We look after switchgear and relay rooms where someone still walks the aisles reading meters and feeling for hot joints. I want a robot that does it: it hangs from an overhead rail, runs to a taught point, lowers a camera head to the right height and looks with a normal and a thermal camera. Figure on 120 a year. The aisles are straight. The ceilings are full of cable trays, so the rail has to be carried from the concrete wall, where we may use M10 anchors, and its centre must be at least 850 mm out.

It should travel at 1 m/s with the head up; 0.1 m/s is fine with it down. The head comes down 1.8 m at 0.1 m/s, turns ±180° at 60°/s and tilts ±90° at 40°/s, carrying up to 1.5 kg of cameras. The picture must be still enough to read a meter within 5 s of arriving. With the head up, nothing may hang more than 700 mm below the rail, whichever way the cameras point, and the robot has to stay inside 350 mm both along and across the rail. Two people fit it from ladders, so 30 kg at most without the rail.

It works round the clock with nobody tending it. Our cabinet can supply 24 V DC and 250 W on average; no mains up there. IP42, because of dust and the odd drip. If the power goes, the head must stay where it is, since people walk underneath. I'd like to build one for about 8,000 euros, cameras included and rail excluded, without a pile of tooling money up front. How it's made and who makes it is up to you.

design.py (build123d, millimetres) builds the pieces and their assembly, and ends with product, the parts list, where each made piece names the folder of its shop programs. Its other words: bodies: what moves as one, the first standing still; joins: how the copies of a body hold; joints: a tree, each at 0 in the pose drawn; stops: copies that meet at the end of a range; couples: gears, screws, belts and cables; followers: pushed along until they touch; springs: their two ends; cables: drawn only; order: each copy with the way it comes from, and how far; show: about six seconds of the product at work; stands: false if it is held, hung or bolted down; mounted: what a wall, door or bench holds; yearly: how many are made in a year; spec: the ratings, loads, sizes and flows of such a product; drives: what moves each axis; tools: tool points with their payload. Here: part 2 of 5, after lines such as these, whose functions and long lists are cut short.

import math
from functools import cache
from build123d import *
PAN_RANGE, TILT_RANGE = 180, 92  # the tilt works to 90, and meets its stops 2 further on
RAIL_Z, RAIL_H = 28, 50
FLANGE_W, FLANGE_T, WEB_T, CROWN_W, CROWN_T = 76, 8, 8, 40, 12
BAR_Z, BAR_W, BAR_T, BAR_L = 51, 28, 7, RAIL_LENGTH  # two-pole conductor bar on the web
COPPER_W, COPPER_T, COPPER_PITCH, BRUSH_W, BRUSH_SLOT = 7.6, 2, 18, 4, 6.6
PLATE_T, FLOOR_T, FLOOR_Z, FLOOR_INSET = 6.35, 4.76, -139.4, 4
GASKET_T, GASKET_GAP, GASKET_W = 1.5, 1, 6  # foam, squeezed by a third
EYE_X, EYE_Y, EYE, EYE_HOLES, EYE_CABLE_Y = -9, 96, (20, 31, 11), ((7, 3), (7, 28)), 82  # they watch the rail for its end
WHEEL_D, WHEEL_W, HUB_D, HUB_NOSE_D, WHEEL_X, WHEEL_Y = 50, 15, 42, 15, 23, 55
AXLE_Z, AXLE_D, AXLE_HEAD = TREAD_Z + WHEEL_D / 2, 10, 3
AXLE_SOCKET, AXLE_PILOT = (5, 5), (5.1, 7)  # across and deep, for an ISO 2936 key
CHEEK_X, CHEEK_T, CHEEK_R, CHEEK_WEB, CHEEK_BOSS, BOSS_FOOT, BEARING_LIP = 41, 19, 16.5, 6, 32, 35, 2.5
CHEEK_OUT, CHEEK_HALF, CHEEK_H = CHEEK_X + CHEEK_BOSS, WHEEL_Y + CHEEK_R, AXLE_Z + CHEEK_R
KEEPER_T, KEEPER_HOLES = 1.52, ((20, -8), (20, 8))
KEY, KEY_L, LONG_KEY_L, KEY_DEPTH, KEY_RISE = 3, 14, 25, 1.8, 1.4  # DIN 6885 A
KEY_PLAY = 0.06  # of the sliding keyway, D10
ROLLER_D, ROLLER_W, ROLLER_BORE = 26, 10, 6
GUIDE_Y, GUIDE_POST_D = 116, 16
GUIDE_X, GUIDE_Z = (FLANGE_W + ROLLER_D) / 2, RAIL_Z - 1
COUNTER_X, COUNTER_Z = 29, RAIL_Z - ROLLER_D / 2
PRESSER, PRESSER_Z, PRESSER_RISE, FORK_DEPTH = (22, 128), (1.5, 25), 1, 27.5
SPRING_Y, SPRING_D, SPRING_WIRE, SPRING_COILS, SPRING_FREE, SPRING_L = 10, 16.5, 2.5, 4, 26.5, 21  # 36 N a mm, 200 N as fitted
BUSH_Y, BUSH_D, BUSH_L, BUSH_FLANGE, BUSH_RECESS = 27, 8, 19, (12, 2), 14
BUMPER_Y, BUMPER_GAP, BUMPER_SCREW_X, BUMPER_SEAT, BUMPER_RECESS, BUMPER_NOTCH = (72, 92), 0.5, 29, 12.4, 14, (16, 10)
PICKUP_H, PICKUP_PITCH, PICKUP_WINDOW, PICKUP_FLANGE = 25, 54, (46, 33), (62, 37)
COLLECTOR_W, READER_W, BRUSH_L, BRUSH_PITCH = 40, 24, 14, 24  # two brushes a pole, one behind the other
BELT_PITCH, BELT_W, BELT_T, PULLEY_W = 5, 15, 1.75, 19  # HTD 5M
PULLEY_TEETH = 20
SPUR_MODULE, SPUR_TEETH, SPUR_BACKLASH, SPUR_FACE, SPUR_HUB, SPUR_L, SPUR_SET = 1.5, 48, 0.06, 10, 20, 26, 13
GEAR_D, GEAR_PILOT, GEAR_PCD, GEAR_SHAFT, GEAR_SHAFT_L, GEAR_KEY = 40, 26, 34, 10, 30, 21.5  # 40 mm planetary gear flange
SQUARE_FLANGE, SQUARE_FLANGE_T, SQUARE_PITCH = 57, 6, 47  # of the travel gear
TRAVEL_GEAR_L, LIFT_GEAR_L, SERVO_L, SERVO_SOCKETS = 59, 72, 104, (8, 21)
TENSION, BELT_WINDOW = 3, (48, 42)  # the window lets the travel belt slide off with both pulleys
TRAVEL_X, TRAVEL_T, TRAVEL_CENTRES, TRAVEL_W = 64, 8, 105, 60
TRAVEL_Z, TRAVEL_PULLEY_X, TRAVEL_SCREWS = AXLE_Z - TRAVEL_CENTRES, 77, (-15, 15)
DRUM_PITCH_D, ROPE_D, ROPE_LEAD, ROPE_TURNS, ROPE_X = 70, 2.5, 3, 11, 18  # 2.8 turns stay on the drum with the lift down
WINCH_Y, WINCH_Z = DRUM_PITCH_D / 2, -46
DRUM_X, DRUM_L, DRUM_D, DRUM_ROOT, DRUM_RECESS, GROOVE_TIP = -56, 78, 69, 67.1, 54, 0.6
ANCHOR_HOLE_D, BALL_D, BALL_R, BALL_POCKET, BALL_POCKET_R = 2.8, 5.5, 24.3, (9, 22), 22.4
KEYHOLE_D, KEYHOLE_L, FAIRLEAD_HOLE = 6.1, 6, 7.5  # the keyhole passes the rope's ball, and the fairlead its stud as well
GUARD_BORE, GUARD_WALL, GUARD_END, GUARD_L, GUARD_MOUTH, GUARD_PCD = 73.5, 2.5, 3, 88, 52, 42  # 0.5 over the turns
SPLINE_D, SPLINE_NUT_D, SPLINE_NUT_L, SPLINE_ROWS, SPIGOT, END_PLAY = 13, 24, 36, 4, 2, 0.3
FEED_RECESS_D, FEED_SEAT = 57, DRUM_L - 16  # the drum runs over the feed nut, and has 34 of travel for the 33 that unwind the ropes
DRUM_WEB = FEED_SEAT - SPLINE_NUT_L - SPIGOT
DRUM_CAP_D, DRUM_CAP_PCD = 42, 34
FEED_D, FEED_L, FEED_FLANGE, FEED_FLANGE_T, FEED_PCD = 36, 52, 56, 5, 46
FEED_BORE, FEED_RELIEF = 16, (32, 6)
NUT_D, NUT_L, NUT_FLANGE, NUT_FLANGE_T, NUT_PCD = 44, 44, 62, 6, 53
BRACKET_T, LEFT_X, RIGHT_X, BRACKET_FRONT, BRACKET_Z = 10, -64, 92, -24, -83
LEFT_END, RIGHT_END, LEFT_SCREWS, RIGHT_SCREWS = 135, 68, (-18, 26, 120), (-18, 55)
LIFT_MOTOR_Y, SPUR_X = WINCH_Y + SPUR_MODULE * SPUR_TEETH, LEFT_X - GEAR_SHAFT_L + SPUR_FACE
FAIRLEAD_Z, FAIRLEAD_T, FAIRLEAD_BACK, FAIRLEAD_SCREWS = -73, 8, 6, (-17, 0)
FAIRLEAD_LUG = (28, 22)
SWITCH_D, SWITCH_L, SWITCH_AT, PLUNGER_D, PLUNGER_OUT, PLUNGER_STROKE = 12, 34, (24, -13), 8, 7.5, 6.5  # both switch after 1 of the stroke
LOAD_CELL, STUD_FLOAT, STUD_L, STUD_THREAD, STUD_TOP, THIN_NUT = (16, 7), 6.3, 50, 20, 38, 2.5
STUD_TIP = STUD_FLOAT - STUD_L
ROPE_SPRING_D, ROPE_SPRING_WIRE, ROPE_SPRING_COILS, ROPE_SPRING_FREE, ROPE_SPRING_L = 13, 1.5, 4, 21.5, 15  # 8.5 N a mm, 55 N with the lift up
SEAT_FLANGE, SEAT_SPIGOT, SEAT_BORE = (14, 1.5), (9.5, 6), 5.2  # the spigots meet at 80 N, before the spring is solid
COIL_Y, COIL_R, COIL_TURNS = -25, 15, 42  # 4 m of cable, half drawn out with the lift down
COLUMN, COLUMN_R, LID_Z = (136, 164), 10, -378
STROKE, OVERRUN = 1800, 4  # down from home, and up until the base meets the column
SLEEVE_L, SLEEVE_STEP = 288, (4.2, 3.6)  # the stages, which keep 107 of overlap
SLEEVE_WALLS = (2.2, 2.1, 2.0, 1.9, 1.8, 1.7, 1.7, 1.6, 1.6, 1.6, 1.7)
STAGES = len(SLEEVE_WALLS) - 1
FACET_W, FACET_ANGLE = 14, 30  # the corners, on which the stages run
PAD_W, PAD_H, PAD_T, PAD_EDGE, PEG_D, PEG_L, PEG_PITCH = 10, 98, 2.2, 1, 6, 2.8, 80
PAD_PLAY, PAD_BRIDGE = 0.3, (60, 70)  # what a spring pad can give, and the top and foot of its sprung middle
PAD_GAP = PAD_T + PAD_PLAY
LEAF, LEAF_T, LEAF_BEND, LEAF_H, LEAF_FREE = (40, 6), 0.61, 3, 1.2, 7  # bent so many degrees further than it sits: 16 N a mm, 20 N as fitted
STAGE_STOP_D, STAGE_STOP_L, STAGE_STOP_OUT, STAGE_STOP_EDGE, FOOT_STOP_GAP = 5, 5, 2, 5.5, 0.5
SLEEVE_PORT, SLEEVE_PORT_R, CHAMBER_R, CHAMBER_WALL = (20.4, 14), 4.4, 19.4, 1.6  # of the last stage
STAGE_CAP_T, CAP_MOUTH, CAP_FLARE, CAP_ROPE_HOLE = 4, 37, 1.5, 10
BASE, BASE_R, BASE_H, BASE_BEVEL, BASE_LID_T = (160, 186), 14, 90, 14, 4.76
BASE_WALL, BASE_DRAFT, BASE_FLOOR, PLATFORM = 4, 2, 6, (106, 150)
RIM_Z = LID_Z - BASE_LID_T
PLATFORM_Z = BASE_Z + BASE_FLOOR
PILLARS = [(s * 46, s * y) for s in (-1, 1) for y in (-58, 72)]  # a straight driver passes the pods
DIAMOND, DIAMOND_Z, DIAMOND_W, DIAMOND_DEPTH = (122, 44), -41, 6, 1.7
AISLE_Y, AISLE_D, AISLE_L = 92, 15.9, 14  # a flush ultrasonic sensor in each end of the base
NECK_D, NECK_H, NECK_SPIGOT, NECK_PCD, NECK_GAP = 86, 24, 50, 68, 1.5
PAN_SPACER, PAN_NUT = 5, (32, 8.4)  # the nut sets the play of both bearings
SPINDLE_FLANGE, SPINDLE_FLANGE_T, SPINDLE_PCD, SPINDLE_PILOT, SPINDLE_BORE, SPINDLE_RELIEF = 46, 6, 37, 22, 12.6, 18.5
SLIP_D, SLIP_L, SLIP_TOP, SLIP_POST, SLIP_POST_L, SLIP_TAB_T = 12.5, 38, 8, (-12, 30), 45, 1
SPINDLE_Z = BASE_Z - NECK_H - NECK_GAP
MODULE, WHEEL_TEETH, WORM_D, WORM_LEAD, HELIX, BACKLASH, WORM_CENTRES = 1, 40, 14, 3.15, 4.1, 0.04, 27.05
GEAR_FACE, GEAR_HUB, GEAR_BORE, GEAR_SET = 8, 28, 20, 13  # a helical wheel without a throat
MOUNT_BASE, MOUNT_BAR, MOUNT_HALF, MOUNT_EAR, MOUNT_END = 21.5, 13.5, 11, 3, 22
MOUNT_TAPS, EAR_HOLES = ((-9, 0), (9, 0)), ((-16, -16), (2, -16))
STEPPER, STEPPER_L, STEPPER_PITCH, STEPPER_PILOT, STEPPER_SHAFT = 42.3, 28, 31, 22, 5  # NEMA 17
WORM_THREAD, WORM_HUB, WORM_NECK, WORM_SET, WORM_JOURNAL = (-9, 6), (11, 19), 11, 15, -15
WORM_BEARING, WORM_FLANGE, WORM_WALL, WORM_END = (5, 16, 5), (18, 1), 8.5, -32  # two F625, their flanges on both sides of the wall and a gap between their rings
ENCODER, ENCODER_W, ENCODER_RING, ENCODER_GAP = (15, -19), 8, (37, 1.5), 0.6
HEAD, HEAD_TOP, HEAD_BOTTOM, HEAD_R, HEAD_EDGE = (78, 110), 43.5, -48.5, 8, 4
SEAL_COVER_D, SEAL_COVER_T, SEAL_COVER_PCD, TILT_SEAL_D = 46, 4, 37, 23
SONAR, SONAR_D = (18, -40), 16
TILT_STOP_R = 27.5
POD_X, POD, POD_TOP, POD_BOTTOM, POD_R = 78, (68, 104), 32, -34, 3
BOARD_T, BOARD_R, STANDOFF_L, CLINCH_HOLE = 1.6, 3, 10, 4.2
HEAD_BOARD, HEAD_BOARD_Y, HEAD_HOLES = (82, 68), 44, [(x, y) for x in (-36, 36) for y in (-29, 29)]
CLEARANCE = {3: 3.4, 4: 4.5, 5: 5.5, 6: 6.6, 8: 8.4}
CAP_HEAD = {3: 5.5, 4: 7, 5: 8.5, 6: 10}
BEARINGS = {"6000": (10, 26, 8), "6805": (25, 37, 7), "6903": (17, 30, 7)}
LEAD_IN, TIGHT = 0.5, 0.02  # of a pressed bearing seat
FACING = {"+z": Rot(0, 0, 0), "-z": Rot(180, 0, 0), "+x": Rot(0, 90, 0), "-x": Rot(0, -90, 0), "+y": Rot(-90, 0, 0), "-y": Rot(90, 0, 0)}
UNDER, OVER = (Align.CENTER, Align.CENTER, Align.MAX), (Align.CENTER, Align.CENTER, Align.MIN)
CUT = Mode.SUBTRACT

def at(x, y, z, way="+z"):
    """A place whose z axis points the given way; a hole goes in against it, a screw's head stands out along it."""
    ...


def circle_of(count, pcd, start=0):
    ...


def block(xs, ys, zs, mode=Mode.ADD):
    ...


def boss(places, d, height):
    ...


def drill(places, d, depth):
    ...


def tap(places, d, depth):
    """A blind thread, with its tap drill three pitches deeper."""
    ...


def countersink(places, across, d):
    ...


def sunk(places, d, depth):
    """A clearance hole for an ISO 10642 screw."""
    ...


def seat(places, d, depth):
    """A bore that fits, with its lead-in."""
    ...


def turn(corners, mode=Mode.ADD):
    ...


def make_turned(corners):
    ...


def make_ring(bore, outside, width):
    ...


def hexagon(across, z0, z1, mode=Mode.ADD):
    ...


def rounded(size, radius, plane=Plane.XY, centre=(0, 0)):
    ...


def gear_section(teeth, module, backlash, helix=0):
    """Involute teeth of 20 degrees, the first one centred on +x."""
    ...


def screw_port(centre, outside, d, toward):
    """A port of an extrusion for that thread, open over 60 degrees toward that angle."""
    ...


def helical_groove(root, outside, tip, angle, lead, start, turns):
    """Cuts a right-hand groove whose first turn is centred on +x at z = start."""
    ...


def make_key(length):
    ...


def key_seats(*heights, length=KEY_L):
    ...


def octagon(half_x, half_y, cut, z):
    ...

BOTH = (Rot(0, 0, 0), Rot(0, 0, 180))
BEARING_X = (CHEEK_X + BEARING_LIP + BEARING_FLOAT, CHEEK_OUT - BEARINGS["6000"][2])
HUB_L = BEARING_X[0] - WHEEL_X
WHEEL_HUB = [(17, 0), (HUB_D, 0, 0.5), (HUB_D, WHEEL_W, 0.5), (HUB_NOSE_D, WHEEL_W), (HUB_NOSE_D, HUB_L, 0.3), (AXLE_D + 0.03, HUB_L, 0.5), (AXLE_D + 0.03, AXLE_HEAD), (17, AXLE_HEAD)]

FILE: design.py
def make_wheel_hub():
    with BuildPart() as hub:
        turn(WHEEL_HUB)
        block((0, AXLE_D / 2 + KEY_RISE), (-KEY / 2, KEY / 2), (0, HUB_L), CUT)
    return hub.part


def make_tyre():
    return make_turned([(HUB_D, 0.5), (WHEEL_D, 0.5, 0.8), (WHEEL_D, WHEEL_W - 0.5, 0.8), (HUB_D, WHEEL_W - 0.5)])


def axle(stack):
    """Head, the seat under hub and bearings, and an M8 end for the nut that clamps the stack."""
    return [(0, 0), (15.5, 0, 0.5), (15.5, AXLE_HEAD), (AXLE_D, AXLE_HEAD), (AXLE_D, stack - 2, 0.5), (6.2, stack - 2), (6.2, stack), (8, stack), (8, stack + 12, 0.8), (0, stack + 12)]


IDLER_STACK, DRIVE_STACK = CHEEK_OUT - WHEEL_X, TRAVEL_PULLEY_X + PULLEY_W - WHEEL_X
KEY_Z = (AXLE_HEAD + (HUB_L - AXLE_HEAD) / 2, DRIVE_STACK - PULLEY_W / 2 - 1)
BEARING_SPACER, PULLEY_SPACER = ([(AXLE_D + 0.2, 0), (14, 0), (14, length, 0.3), (AXLE_D + 0.2, length, 0.3)]
                                 for length in (BEARING_X[1] - BEARING_X[0] - BEARINGS["6000"][2], TRAVEL_PULLEY_X - CHEEK_OUT))


def make_idler_axle():
    """A key in the socket of its head holds it while the nut is turned."""
    with BuildPart() as shaft:
        turn(axle(IDLER_STACK))
        drill([at(0, 0, 0, "-z")], *AXLE_PILOT)
        hexagon(AXLE_SOCKET[0], 0, AXLE_SOCKET[1], CUT)
    return shaft.part


def make_drive_axle():
    with BuildPart() as shaft:
        turn(axle(DRIVE_STACK))
        key_seats(*KEY_Z)
    return shaft.part


def make_bearing_spacer():
    return make_turned(BEARING_SPACER)


def make_pulley_spacer():
    return make_turned(PULLEY_SPACER)


GUIDE_POST = [(CLEARANCE[6], 0), (GUIDE_POST_D, 0, 0.5), (GUIDE_POST_D, GUIDE_Z - 1, 0.5), (10, GUIDE_Z - 1), (10, GUIDE_Z), (CLEARANCE[6], GUIDE_Z)]
BUSH_NECK = BUSH_L - BUSH_FLANGE[1]
PRESSER_BUSH = [(CLEARANCE[5], 0), (BUSH_D, 0, 0.3), (BUSH_D, BUSH_NECK), (BUSH_FLANGE[0], BUSH_NECK), (BUSH_FLANGE[0], BUSH_L), (CLEARANCE[5], BUSH_L)]


def make_guide_post():
    return make_turned(GUIDE_POST)


def make_presser():
    """Two springs lift this beam, and with it a roller under each wheel of its side."""
    low, high = PRESSER_Z
    with BuildPart() as beam:
        with BuildSketch(Plane.XY.offset(low)):
            RectangleRounded(*PRESSER, 2)
            with Locations((0, -PRESSER[1] / 2), (0, PRESSER[1] / 2)):
                SlotOverall(2 * FORK_DEPTH, ROLLER_W + 0.1, rotation=90, mode=CUT)
        extrude(amount=high - low)
        drill([at(0, y, low, "-z") for y in (-SPRING_Y, SPRING_Y)], SPRING_D + 1, SPRING_L - low)
        bushes = [at(0, y, high) for y in (-BUSH_Y, BUSH_Y)]
        drill(bushes, BUSH_RECESS, high - BUSH_NECK + PRESSER_RISE)
        drill(bushes, BUSH_D + 0.2, high - low)
        seat([at(PRESSER[0] / 2, y, COUNTER_Z, "+x") for y in (-WHEEL_Y, WHEEL_Y)], ROLLER_BORE, PRESSER[0])
    return beam.part


def make_presser_bush():
    return make_turned(PRESSER_BUSH)


def make_presser_spring():
    return make_ring(SPRING_D - 2 * SPRING_WIRE, SPRING_D, SPRING_L)


def make_bumper():
    """Meets the buffer, and stands just under the rail, so that a blow cannot tip the trolley."""
    top = RAIL_Z - BUMPER_GAP
    screws = [at(x, sum(BUMPER_Y) / 2, top) for x in (-BUMPER_SCREW_X, BUMPER_SCREW_X)]
    with BuildPart() as bumper:
        block((-FLANGE_W / 2, FLANGE_W / 2), BUMPER_Y, (0, top))
        extrude(rounded((BUMPER_NOTCH[0], 2 * BUMPER_NOTCH[1]), 5, Plane.XZ.offset(-BUMPER_Y[1]), (EYE_X, 0)), BUMPER_Y[1] - BUMPER_Y[0], mode=CUT)
        drill(screws, BUMPER_RECESS, top - BUMPER_SEAT)
        drill(screws, CLEARANCE[6], top)
    return bumper.part


def make_roller():
    return make_turned([(11.2, 0.5), (ROLLER_D, 0.5, 1), (ROLLER_D, ROLLER_W - 0.5, 1), (11.2, ROLLER_W - 0.5)])


def make_pickup(nose, width, poles):
    """A unit that reaches through a side plate toward the web: the collector, or the tag reader."""
    flange = CHEEK_X + CHEEK_WEB
    with BuildPart() as pickup:
        block((nose, flange + 17), (-width / 2, width / 2), (BAR_Z - PICKUP_H / 2, BAR_Z + PICKUP_H / 2))
        extrude(rounded(PICKUP_FLANGE, 4, Plane.YZ.offset(flange), (0, BAR_Z)), 3)
        for z in poles:
            for y in (-BRUSH_PITCH / 2, BRUSH_PITCH / 2):
                block((WEB_T / 2 + BAR_T - 1, nose), (y - BRUSH_L / 2, y + BRUSH_L / 2), (BAR_Z + z - BRUSH_W / 2, BAR_Z + z + BRUSH_W / 2))
        drill([at(flange + 3, y * PICKUP_PITCH / 2, BAR_Z, "+x") for y in (-1, 1)], CLEARANCE[3], 3)
    return pickup.part


# ================================================================ belt, gears and gear motors
PULLEY_R = PULLEY_TEETH * BELT_PITCH / (2 * math.pi) - 0.57


def keyed_bore(length):
    drill([at(0, 0, length)], AXLE_D + 0.02, length)
    block((0, AXLE_D / 2 + KEY_RISE), (-KEY / 2, KEY / 2), (0, length), CUT)


def make_pulley(set_screw=True):
    with BuildPart() as pulley:
        with BuildSketch():
            Circle(PULLEY_R)
            with PolarLocations(PULLEY_R - 0.6, PULLEY_TEETH):
                Circle(1.55, mode=CUT)
        extrude(amount=PULLEY_W)
        boss([at(0, 0, 0), at(0, 0, PULLEY_W - 1)], 36, 1)
        keyed_bore(PULLEY_W)
        if set_screw:
            drill([at(PULLEY_R, 0, PULLEY_W / 2, "+x")], 4, PULLEY_R)
    return pulley.part


def make_belt():
    """Round a pulley at the origin and one on +x."""
    # Only the belt's back is drawn, without its teeth
    with BuildPart() as belt:
        with BuildSketch():
            for more, mode in ((BELT_T, Mode.ADD), (0.02, CUT)):
                SlotCenterPoint((TRAVEL_CENTRES / 2, 0), (0, 0), 2 * (PULLEY_R + more), mode=mode)
        extrude(amount=BELT_W / 2, both=True)
    return belt.part


def make_spur_gear():
    with BuildPart() as gear:
        extrude(gear_section(SPUR_TEETH, SPUR_MODULE, SPUR_BACKLASH), SPUR_FACE)
        boss([at(0, 0, 0)], SPUR_HUB, SPUR_L)
        keyed_bore(SPUR_L)
        drill([at(SPUR_HUB / 2, 0, SPUR_SET, "+x")], 4, SPUR_HUB / 2)
    return gear.part


GEAR_HOLES = circle_of(4, GEAR_PCD, 45)
SQUARE_HOLES = [(x * SQUARE_PITCH / 2, y * SQUARE_PITCH / 2) for x in (-1, 1) for y in (-1, 1)]
SPUR_KEY = (SPUR_L + 1) / 2


def make_gear_motor(gear, square=False):
    """Planetary gear, servo motor, brake and encoder behind the flange at z = 0; the sockets point to +x."""
    end = -gear - SERVO_L
    with BuildPart() as motor:
        turn([(0, -gear + 18), (GEAR_D, -gear + 18), (GEAR_D, 0, 0.5), (GEAR_PILOT, 0), (GEAR_PILOT, 2), (0, 2)])
        if square:
            extrude(rounded((SQUARE_FLANGE, SQUARE_FLANGE), 4), -SQUARE_FLANGE_T)
        extrude(rounded((GEAR_D, GEAR_D), 3, Plane.XY.offset(-gear)), 18)
        extrude(octagon(GEAR_D / 2, GEAR_D / 2, 5, -gear), -54)
        boss([at(0, 0, end + 26)], GEAR_D - 1, 24)
        extrude(rounded((GEAR_D, GEAR_D), 6, Plane.XY.offset(end)), 26)
        boss([at(GEAR_D / 2, 0, end + z, "+x") for z in SERVO_SOCKETS], 10, 6)
        drill([at(0, 0, 2)], GEAR_SHAFT + 0.1, 22)
        drill([at(x, y, 0) for x, y in (SQUARE_HOLES if square else GEAR_HOLES)], 4, 8)
    return motor.part


def make_gear_shaft(key_z, key_l):
    with BuildPart() as shaft:
        turn([(0, -20), (GEAR_SHAFT, -20), (GEAR_SHAFT, GEAR_SHAFT_L, 0.4), (0, GEAR_SHAFT_L)])
        key_seats(key_z, length=key_l)
    return shaft.part


def make_travel_bracket():
    """x runs along the rail from the motor's axis, y up from the main plate's top. The slots let the belt be tensioned."""
    foot = TRAVEL_Z - TRAVEL_W / 2 - TENSION / 2
    with BuildPart() as bracket:
        with BuildSketch() as face:
            Polygon((-TRAVEL_W / 2, -PLATE_T), (-TRAVEL_W / 2, foot), (TRAVEL_W / 2, foot), (TRAVEL_W / 2, -PLATE_T), align=None)
            fillet(face.vertices().group_by(Axis.Y)[0], 6)
            with Locations((0, TRAVEL_Z)):
                SlotCenterToCenter(TENSION, GEAR_PILOT + 0.2, rotation=90, mode=CUT)
                with Locations(*SQUARE_HOLES):
                    SlotCenterToCenter(TENSION, CLEARANCE[4], rotation=90, mode=CUT)
        extrude(amount=TRAVEL_T)
        tap([at(x, -PLATE_T, TRAVEL_T / 2, "+y") for x in TRAVEL_SCREWS], 5, 11)
    return bracket.part


# ================================================================ winch
def winch_bracket(end, screws, side):
    """x runs along the rail, y up, z along the winch; side 1 has its bearing seat in the top face."""
    bore, outside, width = BEARINGS["6000"]
    with BuildSketch(mode=Mode.PRIVATE) as face:
        Polygon((BRACKET_FRONT, -PLATE_T), (BRACKET_FRONT, BRACKET_Z), (end, BRACKET_Z), (end, -PLATE_T), align=None)
        fillet(face.vertices().group_by(Axis.Y)[0].sort_by(Axis.X)[-1], 20)
        with Locations((-9, WINCH_Z + 2)):
            RectangleRounded(16, 36, 6, mode=CUT)
    extrude(face.sketch, BRACKET_T)
    seat([at(WINCH_Y, WINCH_Z, BRACKET_T) if side > 0 else at(WINCH_Y, WINCH_Z, 0, "-z")], outside - TIGHT, width)
    drill([at(WINCH_Y, WINCH_Z, BRACKET_T)], 21, BRACKET_T)
    drill([at(x, FAIRLEAD_Z - FAIRLEAD_T / 2, BRACKET_T) for x in FAIRLEAD_SCREWS], CLEARANCE[4], BRACKET_T)
    tap([at(x, -PLATE_T, BRACKET_T / 2, "+y") for x in screws], 5, 11)


GUARD_HOLES = circle_of(3, GUARD_PCD, 90)


def make_motor_bracket():
    """The motor's pilot sets the gears' centres."""
    with BuildPart() as bracket:
        winch_bracket(LEFT_END, LEFT_SCREWS, 1)
        seat([at(LIFT_MOTOR_Y, WINCH_Z, BRACKET_T)], GEAR_PILOT + 0.03, BRACKET_T)
        drill([at(LIFT_MOTOR_Y + x, WINCH_Z + y, BRACKET_T) for x, y in GEAR_HOLES], CLEARANCE[4], BRACKET_T)
        drill([at(WINCH_Y - x, WINCH_Z - y, BRACKET_T) for x, y in GUARD_HOLES], 4, BRACKET_T)
    return bracket.part


def make_rope_guard():
    """Keeps slack turns in their groove, and the bearing in its seat. The ropes leave through the mouth at +x."""
    outside = GUARD_BORE + 2 * GUARD_WALL
    with BuildPart() as guard:
        turn([(22, 0), (outside, 0), (outside, GUARD_L), (GUARD_BORE, GUARD_L, 1), (GUARD_BORE, GUARD_END), (22, GUARD_END)])
        with BuildSketch(Plane.XY.offset(GUARD_END)):
            Polygon((0, 0), (outside, 0), circle_of(1, 2 * outside, GUARD_MOUTH)[0], align=None)
        extrude(amount=GUARD_L, mode=CUT)
        sunk([at(x, y, GUARD_END) for x, y in GUARD_HOLES], 4, GUARD_END)
    return guard.part


NUT_HOLES = circle_of(4, NUT_PCD, 45)


def make_nut_bracket():
    with BuildPart() as bracket:
        winch_bracket(RIGHT_END, RIGHT_SCREWS, -1)
        drill([at(WINCH_Y + x, WINCH_Z + y, BRACKET_T) for x, y in NUT_HOLES], CLEARANCE[4], BRACKET_T)
    return bracket.part


ANCHOR_Z = [x - ROPE_TURNS * ROPE_LEAD - DRUM_X for x in (-ROPE_X, ROPE_X)]
DRUM = [(DRUM_RECESS, 0, 0.5), (DRUM_D, 0, 1.2), (DRUM_D, DRUM_L, 1.2), (FEED_RECESS_D, DRUM_L, 0.5), (FEED_RECESS_D, FEED_SEAT), (SPLINE_NUT_D, FEED_SEAT, 0.5),
        (SPLINE_NUT_D, DRUM_WEB), (DRUM_RECESS, DRUM_WEB)]


@cache
def make_drum():
    """The ropes leave on +x. Each is hooked into a keyhole by its ball, which lies in the recess or in a pocket of the web."""
    with BuildPart() as drum:
        turn(DRUM)
        block((-(KEY + KEY_PLAY) / 2, (KEY + KEY_PLAY) / 2), (0, SPLINE_NUT_D / 2 + KEY_RISE), (DRUM_WEB, FEED_SEAT), CUT)
        tap([at(x, y, FEED_SEAT) for x, y in circle_of(4, FEED_PCD, 45)], 4, 9)
        tap([at(x, y, DRUM_WEB, "-z") for x, y in circle_of(3, DRUM_CAP_PCD, 30)], 3, 8)
        drill([at(BALL_POCKET_R, 0, DRUM_WEB, "-z")], *BALL_POCKET)
        with BuildSketch(Plane((DRUM_PITCH_D / 2, 0, 0), (0, 0, 1), (1, 0, 0))):
            for z in ANCHOR_Z:
                SlotCenterPoint((z - KEYHOLE_L / 2, 0), (z, 0), ANCHOR_HOLE_D)
                with Locations((z - KEYHOLE_L, 0)):
                    Circle(KEYHOLE_D / 2)
        extrude(amount=BALL_R - DRUM_PITCH_D / 2, mode=CUT)
        helical_groove(DRUM_ROOT, DRUM_D + 0.2, GROOVE_TIP, 90, ROPE_LEAD, ANCHOR_Z[0] - 3 * ROPE_LEAD, DRUM_L // ROPE_LEAD + 3)
    return drum.part


def make_rope():
    """The anchor, and the turns that lie on the drum with the lift up."""
    with BuildPart() as rope:
        with BuildLine():
            lay = Helix(ROPE_LEAD, ROPE_TURNS * ROPE_LEAD, DRUM_PITCH_D / 2)
        with BuildSketch(Plane(lay @ 0, z_dir=lay % 0)):
            RegularPolygon(ROPE_D / 2 - 0.05, 8)
        sweep(is_frenet=True)
        boss([at(BALL_R, 0, 0, "+x")], ROPE_D - 0.4, DRUM_PITCH_D / 2 - BALL_R)
        with Locations(at(BALL_R, 0, 0, "+x")):
            Sphere(BALL_D / 2)
    return rope.part


def make_drum_cap():
    with BuildPart() as cap:
        add(make_ring(16, DRUM_CAP_D, KEEPER_T))
        drill([at(x, y, KEEPER_T) for x, y in circle_of(3, DRUM_CAP_PCD, 30)], CLEARANCE[3], KEEPER_T)
    return cap.part


def make_spline_shaft():
    tail = SPUR_X - SPUR_L - 1
    with BuildPart() as shaft:
        turn([(0, tail), (AXLE_D, tail, 0.5), (AXLE_D, LEFT_X), (SPLINE_D, LEFT_X), (SPLINE_D, RIGHT_X - END_PLAY), (AXLE_D, RIGHT_X - END_PLAY), (AXLE_D, RIGHT_X + 9, 0.5), (0, RIGHT_X + 9)])
        with PolarLocations(0, SPLINE_ROWS, 45):
            block((5.4, 7), (-1.5, 1.5), (LEFT_X, RIGHT_X), CUT)
        key_seats(SPUR_X - SPUR_KEY, length=LONG_KEY_L)
    return shaft.part


def make_spline_nut():
    with BuildPart() as nut:
        add(make_ring(SPLINE_D + 0.06, SPLINE_NUT_D - 0.02, SPLINE_NUT_L))
        with PolarLocations(0, SPLINE_ROWS, 45):  # the rows of balls
            block((5.44, 7), (-1.47, 1.47), (0, SPLINE_NUT_L))
        with Locations(at(0, SPLINE_NUT_D / 2 - KEY_DEPTH, SPLINE_NUT_L / 2, "+y") * Rot(0, 0, 90)):
            add(make_key(KEY_L), mode=CUT)
    return nut.part


FEED_START = FEED_FLANGE_T + FEED_RELIEF[1]
FEED_SCREW = [(FEED_BORE, -SPIGOT), (SPLINE_NUT_D - 0.03, -SPIGOT, 0.5), (SPLINE_NUT_D - 0.03, 0), (FEED_FLANGE, 0, 0.5), (FEED_FLANGE, FEED_FLANGE_T, 0.5), (FEED_RELIEF[0], FEED_FLANGE_T),
              (FEED_RELIEF[0], FEED_START), (FEED_D, FEED_START), (FEED_D, FEED_L, 1.8), (25, FEED_L, 0.5), (25, FEED_FLANGE_T), (FEED_BORE, FEED_FLANGE_T)]
FEED_NUT = [(FEED_D, 0), (NUT_D, 0, 0.5), (NUT_D, NUT_L - NUT_FLANGE_T), (NUT_FLANGE, NUT_L - NUT_FLANGE_T, 0.5), (NUT_FLANGE, NUT_L, 0.5), (FEED_D, NUT_L)]


def make_feed_screw():
    with BuildPart() as screw:
        turn(FEED_SCREW)
        drill([at(x, y, FEED_FLANGE_T) for x, y in circle_of(4, FEED_PCD, 45)], CLEARANCE[4], FEED_FLANGE_T)
    return screw.part


def make_feed_nut():
    with BuildPart() as nut:
        turn(FEED_NUT)
        drill([at(x, y, NUT_L) for x, y in NUT_HOLES], 4, NUT_FLANGE_T)
    return nut.part


SWITCH_SPOTS = [(s * SWITCH_AT[0], SWITCH_AT[1]) for s in (-1, 1)]  # home, limit
ROPE_SPOTS = [(-ROPE_X, 0), (ROPE_X, 0)]


def make_fairlead():
    """Guides both ropes, and holds the lift's two switches and, in a lug, the top of the coiled cable."""
    with BuildPart() as bar:
        with BuildSketch() as plan:
            Polygon((LEFT_X, FAIRLEAD_BACK), (LEFT_X, BRACKET_FRONT), (RIGHT_X, BRACKET_FRONT), (RIGHT_X, FAIRLEAD_BACK), align=None)
            add(rounded(FAIRLEAD_LUG, 5, centre=(0, COIL_Y)))
            fillet([v for v in plan.vertices() if abs(v.Y - BRACKET_FRONT) < 0.01 and LEFT_X < v.X < RIGHT_X], 5)
        extrude(amount=-FAIRLEAD_T)
        seat([at(x, y, 0) for x, y in ROPE_SPOTS], FAIRLEAD_HOLE, FAIRLEAD_T)
        drill([at(0, COIL_Y, 0)], 12, FAIRLEAD_T)
        drill([at(x, y, 0) for x, y in SWITCH_SPOTS], SWITCH_D, FAIRLEAD_T)
        tap([at(x, y, -FAIRLEAD_T / 2, way) for x, way in ((LEFT_X, "-x"), (RIGHT_X, "+x")) for y in FAIRLEAD_SCREWS], 4, 11)
    return bar.part


def make_lift_switch():
    bore, depth = PLUNGER_D + 0.1, 2 * PLUNGER_STROKE
    return make_turned([(0, depth), (bore, depth), (bore, 0), (SWITCH_D, 0, 0.5), (SWITCH_D, SWITCH_L, 0.5), (0, SWITCH_L)])


def make_switch_plunger():
    length = PLUNGER_OUT + PLUNGER_STROKE
    return make_turned([(0, 0), (PLUNGER_D, 0, 0.5), (PLUNGER_D, length), (0, length)])


def make_rope_end():
    """z = 0 is the top of the base lid. Its plain shank slides in lid and load cell, and its flats hold it while the nuts are locked."""
    with BuildPart() as stud:
        turn([(0, STUD_TIP), (5, STUD_TIP, 0.5), (5, STUD_FLOAT), (6.5, STUD_FLOAT), (6.5, STUD_TOP, 1), (0, STUD_TOP)])
        for s in (-1, 1):
            block((s * 2.75, s * 4), (-4, 4), (STUD_FLOAT + 1, STUD_FLOAT + 6), CUT)
    return stud.part


SEAT_L = SEAT_FLANGE[1] + SEAT_SPIGOT[1]
SPRING_SEAT = [(SEAT_BORE, 0), (SEAT_FLANGE[0], 0), SEAT_FLANGE, (SEAT_SPIGOT[0], SEAT_FLANGE[1]), (SEAT_SPIGOT[0], SEAT_L, 0.5), (SEAT_BORE, SEAT_L)]


def make_spring_seat():
    return make_turned(SPRING_SEAT)


def make_rope_spring():
    """Shares the load: 1 of difference in the ropes' lengths shifts 4 N."""
    return make_ring(ROPE_SPRING_D - 2 * ROPE_SPRING_WIRE, ROPE_SPRING_D, ROPE_SPRING_L)


# ================================================================ column
FACET_X, FACET_Y = circle_of(1, 2, FACET_ANGLE)[0]  # the way that the facet at +x, +y looks
CORNERS = ((1, 1), (1, -1), (-1, 1), (-1, -1))
SLEEVE_PORTS = [(sx * SLEEVE_PORT[0], sy * SLEEVE_PORT[1]) for sx, sy in CORNERS]
STAGE_CAP_HOLES = SLEEVE_PORTS[::2]


def sleeve_size(k):
    return [v - 2 * k * step for v, step in zip(COLUMN, SLEEVE_STEP)]

def sleeve_length(k):
    return SLEEVE_L - (STAGE_CAP_T if k == STAGES else 0)


def stage_stroke(k):
    """From home until the top stops of stage k land on the pads round it."""
    return sleeve_length(k) - STAGE_STOP_EDGE - STAGE_STOP_D / 2 - PAD_EDGE - PAD_H - (OVERRUN if k == 1 else 0)


def facets(k, z, out=0.0):
    """Places on the four corner facets of stage k: z points outward and x up."""
    x, y = (v / 2 for v in sleeve_size(k))
    middle = (x - FACET_W * FACET_Y / 2, y - FACET_W * FACET_X / 2)
    return [Location(Plane((sx * middle[0], sy * middle[1], z), (0, 0, 1), (sx * FACET_X, sy * FACET_Y, 0))) * Pos(0, 0, out) for sx, sy in CORNERS]


def faceted(size, k, out=0.0):
    """A rectangle whose corners are cut along the facets of stage k, or so much further out."""
    (x, y), place = (v / 2 for v in size), facets(k, 0, out)[0].position
    reach = place.X * FACET_X + place.Y * FACET_Y
    u, v = (reach - y * FACET_Y) / FACET_X, (reach - x * FACET_X) / FACET_Y
    with BuildSketch(mode=Mode.PRIVATE) as section:
        Polygon(*[(s * a, s * b) for s in (1, -1) for a, b in ((u, -y), (x, -v), (x, v), (u, y))], align=None)
        fillet(section.vertices(), 1)
    return section.sketch


def pad_places(k):
    """Sleeve k has a long pad on the wall in each corner of its foot. Two stand higher, over the foot stops of the next stage."""
    raised = STAGE_STOP_EDGE + STAGE_STOP_D / 2 + FOOT_STOP_GAP
    edges = (PAD_EDGE, raised, raised, PAD_EDGE) if k < STAGES else ()
    return [place * Pos(edge, 0, 0) * FACING["-z"] for place, edge in zip(facets(k + 1, PAD_H / 2, PAD_GAP), edges)]


def solid_places(k):
    return pad_places(k)[:2]


def sprung_places(k):
    return pad_places(k)[2:]


def top_stop_places(k):
    """Two screws stand out of the top of stage k, and land on the pads round it."""
    return facets(k, sleeve_length(k) - STAGE_STOP_EDGE)[::3] if k else []


def foot_stop_places(k):
    """Two more meet the other pads from below, so that friction cannot drag a stage out at the top. The base lid stops the last one."""
    return facets(k, STAGE_STOP_EDGE)[1:3] if 0 < k < STAGES else []


def sleeve_section(k):
    """The last stage has screw ports, and a wall between the coiled cable and the ropes."""
    size = sleeve_size(k)
    with BuildSketch(mode=Mode.PRIVATE) as section:
        add(faceted(size, k) if k else rounded(size, COLUMN_R))
        add(faceted([v - 2 * SLEEVE_WALLS[k] for v in size], k + 1, PAD_GAP), mode=CUT)
        if k == STAGES:
            start = math.degrees(math.atan2(-SLEEVE_PORT[1] - COIL_Y, SLEEVE_PORT[0]))
            with BuildLine(mode=Mode.PRIVATE):
                wall = CenterArc((0, COIL_Y), CHAMBER_R + CHAMBER_WALL / 2, start, 180 - 2 * start)
            SlotArc(wall, CHAMBER_WALL)
            for port in SLEEVE_PORTS:
                with Locations(port):
                    Circle(SLEEVE_PORT_R)
                    Rectangle(SLEEVE_PORT_R, 1.5 * SLEEVE_PORT_R, align=(Align.MIN if port[0] > 0 else Align.MAX, Align.CENTER))
                add(screw_port(port, SLEEVE_PORT_R, 5, 90), mode=CUT)
    return section.sketch


CORNER_DEPTH = 9  # of the holes through a sleeve's corner
PEG_AT = [at(x * PEG_PITCH / 2, 0, 0, "-z") for x in (-1, 1)]


def make_sleeve(k):
    """Sleeve 0 is the fixed column; the last one carries the pan base."""
    with BuildPart() as sleeve:
        extrude(sleeve_section(k), sleeve_length(k))
        if k:
            drill([place * Pos(0, 0, CORNER_DEPTH - STAGE_STOP_L) for place in top_stop_places(k) + foot_stop_places(k)], STAGE_STOP_D, CORNER_DEPTH)
        if k < STAGES:
            drill([pad * peg * Pos(0, 0, CORNER_DEPTH - 1) for pad in pad_places(k) for peg in PEG_AT], PEG_D, CORNER_DEPTH)
        else:
            drill([at(x, y, 0, "-z") for x, y in SLEEVE_PORTS] + [at(x, y, sleeve_length(k)) for x, y in STAGE_CAP_HOLES], 5, 14)
    return sleeve.part


def make_stage_cap():
    """Strikes the lift's switches end on, and leads the coiled cable into its chamber."""
    mouth = [at(0, COIL_Y, STAGE_CAP_T)]
    with BuildPart() as cap:
        extrude(faceted(sleeve_size(STAGES), STAGES), STAGE_CAP_T)
        drill(mouth, CAP_MOUTH, STAGE_CAP_T)
        countersink(mouth, CAP_MOUTH + 2 * CAP_FLARE, CAP_MOUTH)
        seat([at(x, y, STAGE_CAP_T) for x, y in ROPE_SPOTS], CAP_ROPE_HOLE, STAGE_CAP_T)
        drill([at(x, y, STAGE_CAP_T) for x, y in STAGE_CAP_HOLES], CLEARANCE[5], STAGE_CAP_T)
    return cap.part


def pad_strip(rise):
    """A strip on two hollow pegs, with its middle raised so much. Under their lead-ins its ends are square, for the stop screws."""
    top, foot = (v / 2 for v in PAD_BRIDGE)
    back = [(-PAD_H / 2, 0), *([(-foot, 0), (-top, rise), (top, rise), (foot, 0)] if rise else []), (PAD_H / 2, 0)]
    with BuildSketch(Plane.XZ, mode=Mode.PRIVATE) as side:
        Polygon(*back, *[(x, z + PAD_T) for x, z in back[::-1]], align=None)
        chamfer([v for v in side.vertices() if abs(v.X) > foot + 1 and v.Y > rise], LEAD_IN)
    extrude(side.sketch, PAD_W / 2, both=True)
    with Locations(*PEG_AT):
        add(make_turned([(PEG_D / 2, 0), (PEG_D + 0.09, 0), (PEG_D + 0.09, PEG_L, 0.3), (PEG_D / 2, PEG_L)]))


def make_slide_pad():
    with BuildPart() as pad:
        pad_strip(0)
    return pad.part


def make_pad_shim():
    """Backs the whole of a slide pad. Its gauge is chosen for each lot of extrusions, so that the spring pads keep their play."""
    with BuildPart() as shim:
        extrude(rounded((PAD_H, PAD_W), 1), PAD_PLAY)
        drill(PEG_AT, CLEARANCE[PEG_D], PAD_PLAY)
    return shim.part


LEAF_POCKET = (LEAF[0] + 1.4, LEAF[1] + 0.4)


def make_spring_pad():
    """A leaf spring behind its middle holds the next stage against the slide pads, and follows its bow and twist. A blow goes into its ends, which lie on the wall."""
    with BuildPart() as pad:
        pad_strip(PAD_PLAY)
        extrude(rounded(LEAF_POCKET, 0.5), LEAF_H, mode=CUT)
    return pad.part


LEAF_RISE = LEAF_H - LEAF_T


def make_pad_spring():
    """A flat V: its knee lies on the wall, and its tips in the pad's pocket."""
    back = [(-LEAF[0] / 2, LEAF_RISE), (0, 0), (LEAF[0] / 2, LEAF_RISE)]
    with BuildPart() as leaf:
        with BuildSketch(Plane.XZ) as side:
            Polygon(*back, *[(x, z + LEAF_T) for x, z in back[::-1]], align=None)
            fillet(side.vertices().sort_by_distance((0, LEAF_T, 0))[0], LEAF_BEND)
            fillet(side.vertices().sort_by_distance((0, 0, 0))[0], LEAF_BEND + LEAF_T)
        extrude(amount=LEAF[1] / 2, both=True)
    return leaf.part


# ================================================================ pan base
HEAD_BOARD_PLACE = at(0, HEAD_BOARD_Y, RIM_Z - STANDOFF_L, "-z")
PAN_DRIVE = Location(Plane((WORM_CENTRES, 0, PLATFORM_Z + MOUNT_BASE), (0, 0, -1), (-1, 0, 0)))
NECK_HOLES = circle_of(4, NECK_PCD, 45)
AISLE_AT = [side * at(0, AISLE_Y, DIAMOND_Z, "+y") for side in BOTH]


def make_base_lid():
    with BuildPart() as lid:
        extrude(rounded(BASE, BASE_R), BASE_LID_T)
        drill([at(x, y, BASE_LID_T) for x, y in [*SLEEVE_PORTS, *ROPE_SPOTS]], CLEARANCE[5], BASE_LID_T)
        drill([at(0, COIL_Y, BASE_LID_T)], 12, BASE_LID_T)
        drill([at(x, y, BASE_LID_T) for x, y in PILLARS], 4, BASE_LID_T)
        drill([at(x, HEAD_BOARD_Y + y, BASE_LID_T) for x, y in HEAD_HOLES], 3, BASE_LID_T)
    return lid.part


def make_base_gasket():
    with BuildPart() as gasket:
        with BuildSketch():
            RectangleRounded(*BASE, BASE_R)
            RectangleRounded(*(v - 2 * GASKET_W for v in BASE), BASE_R - GASKET_W, mode=CUT)
        extrude(amount=GASKET_T)
    return gasket.part


def tub(rows):
    """A body through rows of (z, how far inside the rim, corner radius)."""
    with BuildPart(mode=Mode.PRIVATE) as body:
        loft([rounded([v - 2 * inside for v in BASE], radius, Plane.XY.offset(z)) for z, inside, radius in rows], ruled=True)
    return body.part


KNEE = BASE_BEVEL - BASE_H
BASE_OUTSIDE = [(0, 0, BASE_R), (KNEE, BASE_DRAFT, BASE_R - BASE_DRAFT), (-BASE_H, BASE_DRAFT + BASE_BEVEL, 6)]
BASE_INSIDE = [(0, BASE_WALL, BASE_R - BASE_WALL), (KNEE + 2, BASE_DRAFT + BASE_WALL, BASE_R - BASE_DRAFT - BASE_WALL), (5 - BASE_H, BASE_DRAFT + BASE_WALL + 11, 4)]


def diamond():
    with BuildSketch(Plane((BASE[0] / 2, 0, DIAMOND_Z), (0, 1, 0), (1, 0, 0)), mode=Mode.PRIVATE) as line:
        corners = [(DIAMOND[0] / 2, 0), (0, DIAMOND[1] / 2), (-DIAMOND[0] / 2, 0), (0, -DIAMOND[1] / 2)]
        for a, b in zip(corners, corners[1:] + corners[:1]):
            SlotCenterPoint(((a[0] + b[0]) / 2, (a[1] + b[1]) / 2), a, DIAMOND_W)
    return line.sketch


def make_base():
    """Built from its rim down."""
    floor = BASE_FLOOR - BASE_H
    with BuildPart() as base:
        add(tub(BASE_OUTSIDE))
        add(tub(BASE_INSIDE), mode=CUT)
        extrude(rounded(PLATFORM, 8, Plane.XY.offset(floor)), -2)
        extrude(diamond(), -DIAMOND_DEPTH - BASE_DRAFT * DIAMOND_Z / KNEE, mode=CUT)
        seat([at(0, 0, -BASE_H, "-z")], NECK_SPIGOT, BASE_FLOOR)
        sunk([at(x, y, floor) for x, y in NECK_HOLES], 4, BASE_FLOOR)
        sunk([at(x, y, -BASE_H, "-z") for x, y in PILLARS], 4, BASE_FLOOR)
        drill([at(WORM_CENTRES - z, -y, floor) for y, z in EAR_HOLES], 4, BASE_FLOOR)
        drill([at(*SLIP_POST, floor)], 3, BASE_FLOOR)
        drill([place * Pos(0, 0, 1) for place in AISLE_AT], SONAR_D, BASE_WALL + 2)
    return base.part


PAN_STACK = 2 * BEARINGS["6805"][2] + PAN_SPACER
NECK_LIP = BASE_FLOOR - PAN_STACK
NECK = [(50, -NECK_H), (NECK_D, -NECK_H, 1.5), (NECK_D, 0), (NECK_SPIGOT - 0.05, 0), (NECK_SPIGOT - 0.05, BASE_FLOOR, 0.5), (37, BASE_FLOOR, 0.5), (37, NECK_LIP), (32, NECK_LIP),
        (32, NECK_LIP - 2), (35, NECK_LIP - 2), (35, NECK_LIP - 6, 0.5), (50, NECK_LIP - 6)]
PAN_SPACER_RING = [(32, 0), (36.9, 0, 0.3), (36.9, PAN_SPACER, 0.3), (32, PAN_SPACER)]
SPINDLE_SEAT = PLATFORM_Z - SPINDLE_Z
SPINDLE_NUT = SPINDLE_SEAT + MOUNT_BASE + GEAR_FACE / 2
SPINDLE_COLLAR, SPINDLE_TOP = SPINDLE_NUT + 10, SPINDLE_NUT + 16
SLIP_SET_AT = at(-SLIP_D / 2 - 4, 0, (SPINDLE_COLLAR + SPINDLE_TOP) / 2, "-x")  # this screw holds the slip ring, which can be drawn out
SPINDLE = [(SPINDLE_BORE, -2, 1), (SPINDLE_PILOT - 0.03, -2, 0.5), (SPINDLE_PILOT - 0.03, 0), (SPINDLE_FLANGE, 0, 0.5), (SPINDLE_FLANGE, SPINDLE_FLANGE_T, 0.5), (28, SPINDLE_FLANGE_T),
           (28, SPINDLE_SEAT - PAN_STACK, 0.5), (25, SPINDLE_SEAT - PAN_STACK), (25, SPINDLE_SEAT - 0.5, 0.5), (GEAR_BORE - 0.03, SPINDLE_SEAT - 0.5), (GEAR_BORE - 0.03, SPINDLE_NUT - 2),
           (SPINDLE_RELIEF, SPINDLE_NUT - 2), (SPINDLE_RELIEF, SPINDLE_NUT), (GEAR_BORE, SPINDLE_NUT), (GEAR_BORE, SPINDLE_COLLAR - 0.7), (SPINDLE_RELIEF, SPINDLE_COLLAR),
           (SPINDLE_RELIEF, SPINDLE_TOP, 0.5), (SPINDLE_BORE, SPINDLE_TOP, 1)]
SET_FLAT, SPINDLE_SET = GEAR_BORE / 2 - 1, SPINDLE_SEAT + MOUNT_BASE - GEAR_SET


def make_neck():
    with BuildPart() as neck:
        turn(NECK)
        tap([at(x, y, 0) for x, y in NECK_HOLES], 4, 11)
    return neck.part


def make_pan_nut():
    with BuildPart() as nut:
        turn([(GEAR_BORE, 0), (PAN_NUT[0], 0, 0.8), (PAN_NUT[0], PAN_NUT[1] - 2), (PAN_NUT[0] - 5, PAN_NUT[1]), (GEAR_BORE, PAN_NUT[1])])
        with PolarLocations(PAN_NUT[0] / 2, 4):
            Box(4, 4, PAN_NUT[1], align=OVER, mode=CUT)
    return nut.part


def make_pan_spacer():
    return make_turned(PAN_SPACER_RING)


def make_pan_spindle():
    with BuildPart() as spindle:
        turn(SPINDLE)
        block((SET_FLAT, GEAR_BORE / 2), (-5, 5), (SPINDLE_SET - 4, SPINDLE_SET + 4), CUT)
        drill([at(x, y, 0, "-z") for x, y in circle_of(4, SPINDLE_PCD, 45)], 4, SPINDLE_FLANGE_T)
        drill([SLIP_SET_AT], 3, SLIP_D / 2)
    return spindle.part


SLIP_Z = SPINDLE_Z + SPINDLE_TOP
SLIP_TAB_Z = PLATFORM_Z + SLIP_POST_L - SLIP_Z


def make_slip_ring():
    """The capsule, which turns with the spindle."""
    return make_turned([(0, -SLIP_L), (SLIP_D, -SLIP_L, 0.5), (SLIP_D, 0), (18, 0), (18, 2), (5.06, 2), (5.06, -20), (0, -20)])


def make_slip_ring_core():
    """The core and its cap, which a tab keeps from turning."""
    with BuildPart() as core:
        turn([(0, -20), (5, -20), (5, 2.3), (SLIP_D, 2.3), (SLIP_D, SLIP_TOP), (0, SLIP_TOP)])
        with BuildSketch(Plane.XY.offset(SLIP_TAB_Z)):
            SlotCenterPoint(Vector(SLIP_POST) / 2, SLIP_POST, 8)
        extrude(amount=SLIP_TAB_T)
        drill([at(*SLIP_POST, SLIP_TAB_Z + SLIP_TAB_T)], CLEARANCE[3], SLIP_TAB_T)
    return core.part


# ================================================================ worm drives
STEPPER_HOLES = [(x * STEPPER_PITCH / 2, y * STEPPER_PITCH / 2) for x in (-1, 1) for y in (-1, 1)]
MOTOR_LEG, PILOT_DEPTH = MOUNT_END - 4, 9
JOURNAL_END, WORM_SHOULDER = WORM_JOURNAL - WORM_WALL, WORM_JOURNAL + WORM_FLANGE[1]
WORM_NUT, ENCODER_BACK = JOURNAL_END - WORM_FLANGE[1], WORM_JOURNAL - ENCODER_W


def make_worm_mount():
    """The worm lies along y, its wheel stands over it on +z, and the face at +x is bolted down, with the mesh pushed tight."""
    half = STEPPER / 2
    with BuildPart() as mount:
        with BuildSketch(Plane.XY.offset(-MOUNT_HALF)) as yoke:
            Polygon((-MOUNT_HALF, JOURNAL_END), (MOUNT_BASE, JOURNAL_END), (MOUNT_BASE, MOUNT_END), (-half, MOUNT_END), (-half, MOTOR_LEG), (MOUNT_BAR, MOTOR_LEG),
                    (MOUNT_BAR, WORM_JOURNAL), (-MOUNT_HALF, WORM_JOURNAL), align=None)
            fillet([v for v in yoke.vertices() if abs(v.X - MOUNT_BAR) < 0.01], 5)
        extrude(amount=2 * MOUNT_HALF)
        block((-half, MOUNT_BASE), (MOTOR_LEG, MOUNT_END), (-half, half))
        block((MOUNT_BASE - MOUNT_EAR, MOUNT_BASE), (JOURNAL_END, MOTOR_LEG - 11), (-half, 0))
        drill([at(0, MOUNT_END, 0, "+y")], STEPPER_PILOT + 0.1, PILOT_DEPTH)
        block((-6, 6), (MOTOR_LEG, MOUNT_END), (0, half), CUT)
        drill([at(x, MOUNT_END, z, "+y") for x, z in STEPPER_HOLES], CLEARANCE[3], 4)
        seat([at(0, WORM_JOURNAL, 0, "+y")], WORM_BEARING[1] - TIGHT / 2, WORM_WALL)
        drill([at(MOUNT_BASE, y, z, "+x") for y, z in MOUNT_TAPS], 4, MOUNT_BASE - MOUNT_BAR)
        drill([at(MOUNT_BASE, y, z, "+x") for y, z in EAR_HOLES], CLEARANCE[4], MOUNT_EAR)
        tap([at(*ENCODER, MOUNT_HALF)], 3, 6)
    return mount.part


WORM_TIP, WORM_ROOT = WORM_D + 2 * MODULE, WORM_D - 2.5 * MODULE
WORM_GAP = WORM_LEAD / 2 - 2.5 * MODULE * math.tan(math.radians(20))
WORM_START = -4.25 * WORM_LEAD
WORM = [(0, WORM_END), (5, WORM_END, 0.5), (5, WORM_SHOULDER), (8, WORM_SHOULDER), (8, WORM_THREAD[0]), (WORM_TIP, WORM_THREAD[0]), (WORM_TIP, WORM_THREAD[1]), (WORM_NECK, WORM_THREAD[1]),
        (WORM_NECK, WORM_HUB[0]), (WORM_D, WORM_HUB[0]), (WORM_D, WORM_HUB[1], 0.5), (STEPPER_SHAFT + 0.02, WORM_HUB[1], 0.4), (STEPPER_SHAFT + 0.02, 1), (0, 1)]


def make_worm():
    with BuildPart() as worm:
        turn([(0, WORM_THREAD[0]), (WORM_TIP, WORM_THREAD[0]), (WORM_TIP, WORM_THREAD[1]), (0, WORM_THREAD[1])])
        helical_groove(WORM_ROOT, WORM_TIP + 0.4, WORM_GAP, 40, WORM_LEAD, WORM_START, 7)
        turn([(min(d, WORM_NECK) if d == WORM_TIP else d, *rest) for d, *rest in WORM])
        drill([at(0, 0, WORM_HUB[1])], STEPPER_SHAFT + 0.02, WORM_HUB[1] - 1)
        drill([at(WORM_D / 2, 0, WORM_SET, "+x")], 3, WORM_D / 2)
    return worm.part


GEAR_RADIUS = WHEEL_TEETH * MODULE / math.cos(math.radians(HELIX)) / 2
WORM_WHEEL = [(GEAR_BORE, -GEAR_FACE / 2, 0.5), (2 * (GEAR_RADIUS + MODULE), -GEAR_FACE / 2), (2 * (GEAR_RADIUS + MODULE), GEAR_FACE / 2), (GEAR_HUB, GEAR_FACE / 2),
              (GEAR_HUB, MOUNT_BASE, 0.3), (GEAR_BORE, MOUNT_BASE, 0.5)]


def make_worm_wheel():
    twist = math.degrees(GEAR_FACE * math.tan(math.radians(HELIX)) / GEAR_RADIUS)
    start = (Pos(0, 0, -GEAR_FACE / 2) * Rot(0, 0, -twist / 2) * gear_section(WHEEL_TEETH, MODULE, BACKLASH, HELIX)).face()
    with BuildPart() as wheel:
        add(Solid.extrude_linear_with_rotation(start, (0, 0, -GEAR_FACE / 2), (0, 0, GEAR_FACE), twist))
        turn([(0, GEAR_FACE / 2), *WORM_WHEEL[3:5], (0, MOUNT_BASE)])
        seat([at(0, 0, MOUNT_BASE), at(0, 0, -GEAR_FACE / 2, "-z")], GEAR_BORE, MOUNT_BASE)
        drill([at(GEAR_HUB / 2, 0, GEAR_SET, "+x")], 4, GEAR_HUB / 2)
    return wheel.part


def make_stepper():
    """Its face is at z = 0 and its socket on +y."""
    with BuildPart() as motor:
        extrude(octagon(STEPPER / 2, STEPPER / 2, 4, 0), -STEPPER_L)
        boss([at(0, 0, 0)], STEPPER_PILOT, 2)
        block((-6, 6), (STEPPER / 2, STEPPER / 2 + 5), (1 - STEPPER_L, 9 - STEPPER_L))
        drill([at(0, 0, 2)], STEPPER_SHAFT + 0.06, 22)
        drill([at(x, y, 0) for x, y in STEPPER_HOLES], 3, 5)
    return motor.part


def make_stepper_shaft():
    with BuildPart() as shaft:
        turn([(0, -20), (STEPPER_SHAFT, -20), (STEPPER_SHAFT, 20, 0.4), (0, 20)])
        block((STEPPER_SHAFT / 2 - 0.5, STEPPER_SHAFT), (-3, 3), (5, 20), CUT)
    return shaft.part


def make_encoder_head():
    face, span = GEAR_FACE / 2 + ENCODER_RING[1] + ENCODER_GAP, (ENCODER_BACK, WORM_JOURNAL)
    with BuildPart() as head:
        block((face, MOUNT_BASE - 2), span, (MOUNT_HALF, MOUNT_HALF + 5))
        block((face, face + 4.5), span, (MOUNT_HALF, WORM_CENTRES + 3))
        drill([at(*ENCODER, MOUNT_HALF + 5)], 3.2, 5)
    return head.part


# ================================================================ head
HEAD_SIDES = [side * at(HEAD[0] / 2, 0, 0, "+x") for side in BOTH]
SEAL_COVER_HOLES = circle_of(3, SEAL_COVER_PCD, 180)
TILT_MOUNT_AT = [at(HEAD[0] / 2, y, z - WORM_CENTRES, "+x") for y, z in MOUNT_TAPS]
TILT_STOP = TILT_RANGE + 2 * math.degrees(math.asin(CAP_HEAD[4] / 2 / TILT_STOP_R))
TILT_STOP_AT = [Rot(s * TILT_STOP, 0, 0) * at(-HEAD[0] / 2, 0, -TILT_STOP_R, "-x") for s in (-1, 1)]  # a screw's head on the zoom pod meets these two
POD_STOP_AT = at(POD[0] / 2, 0, -TILT_STOP_R, "+x")
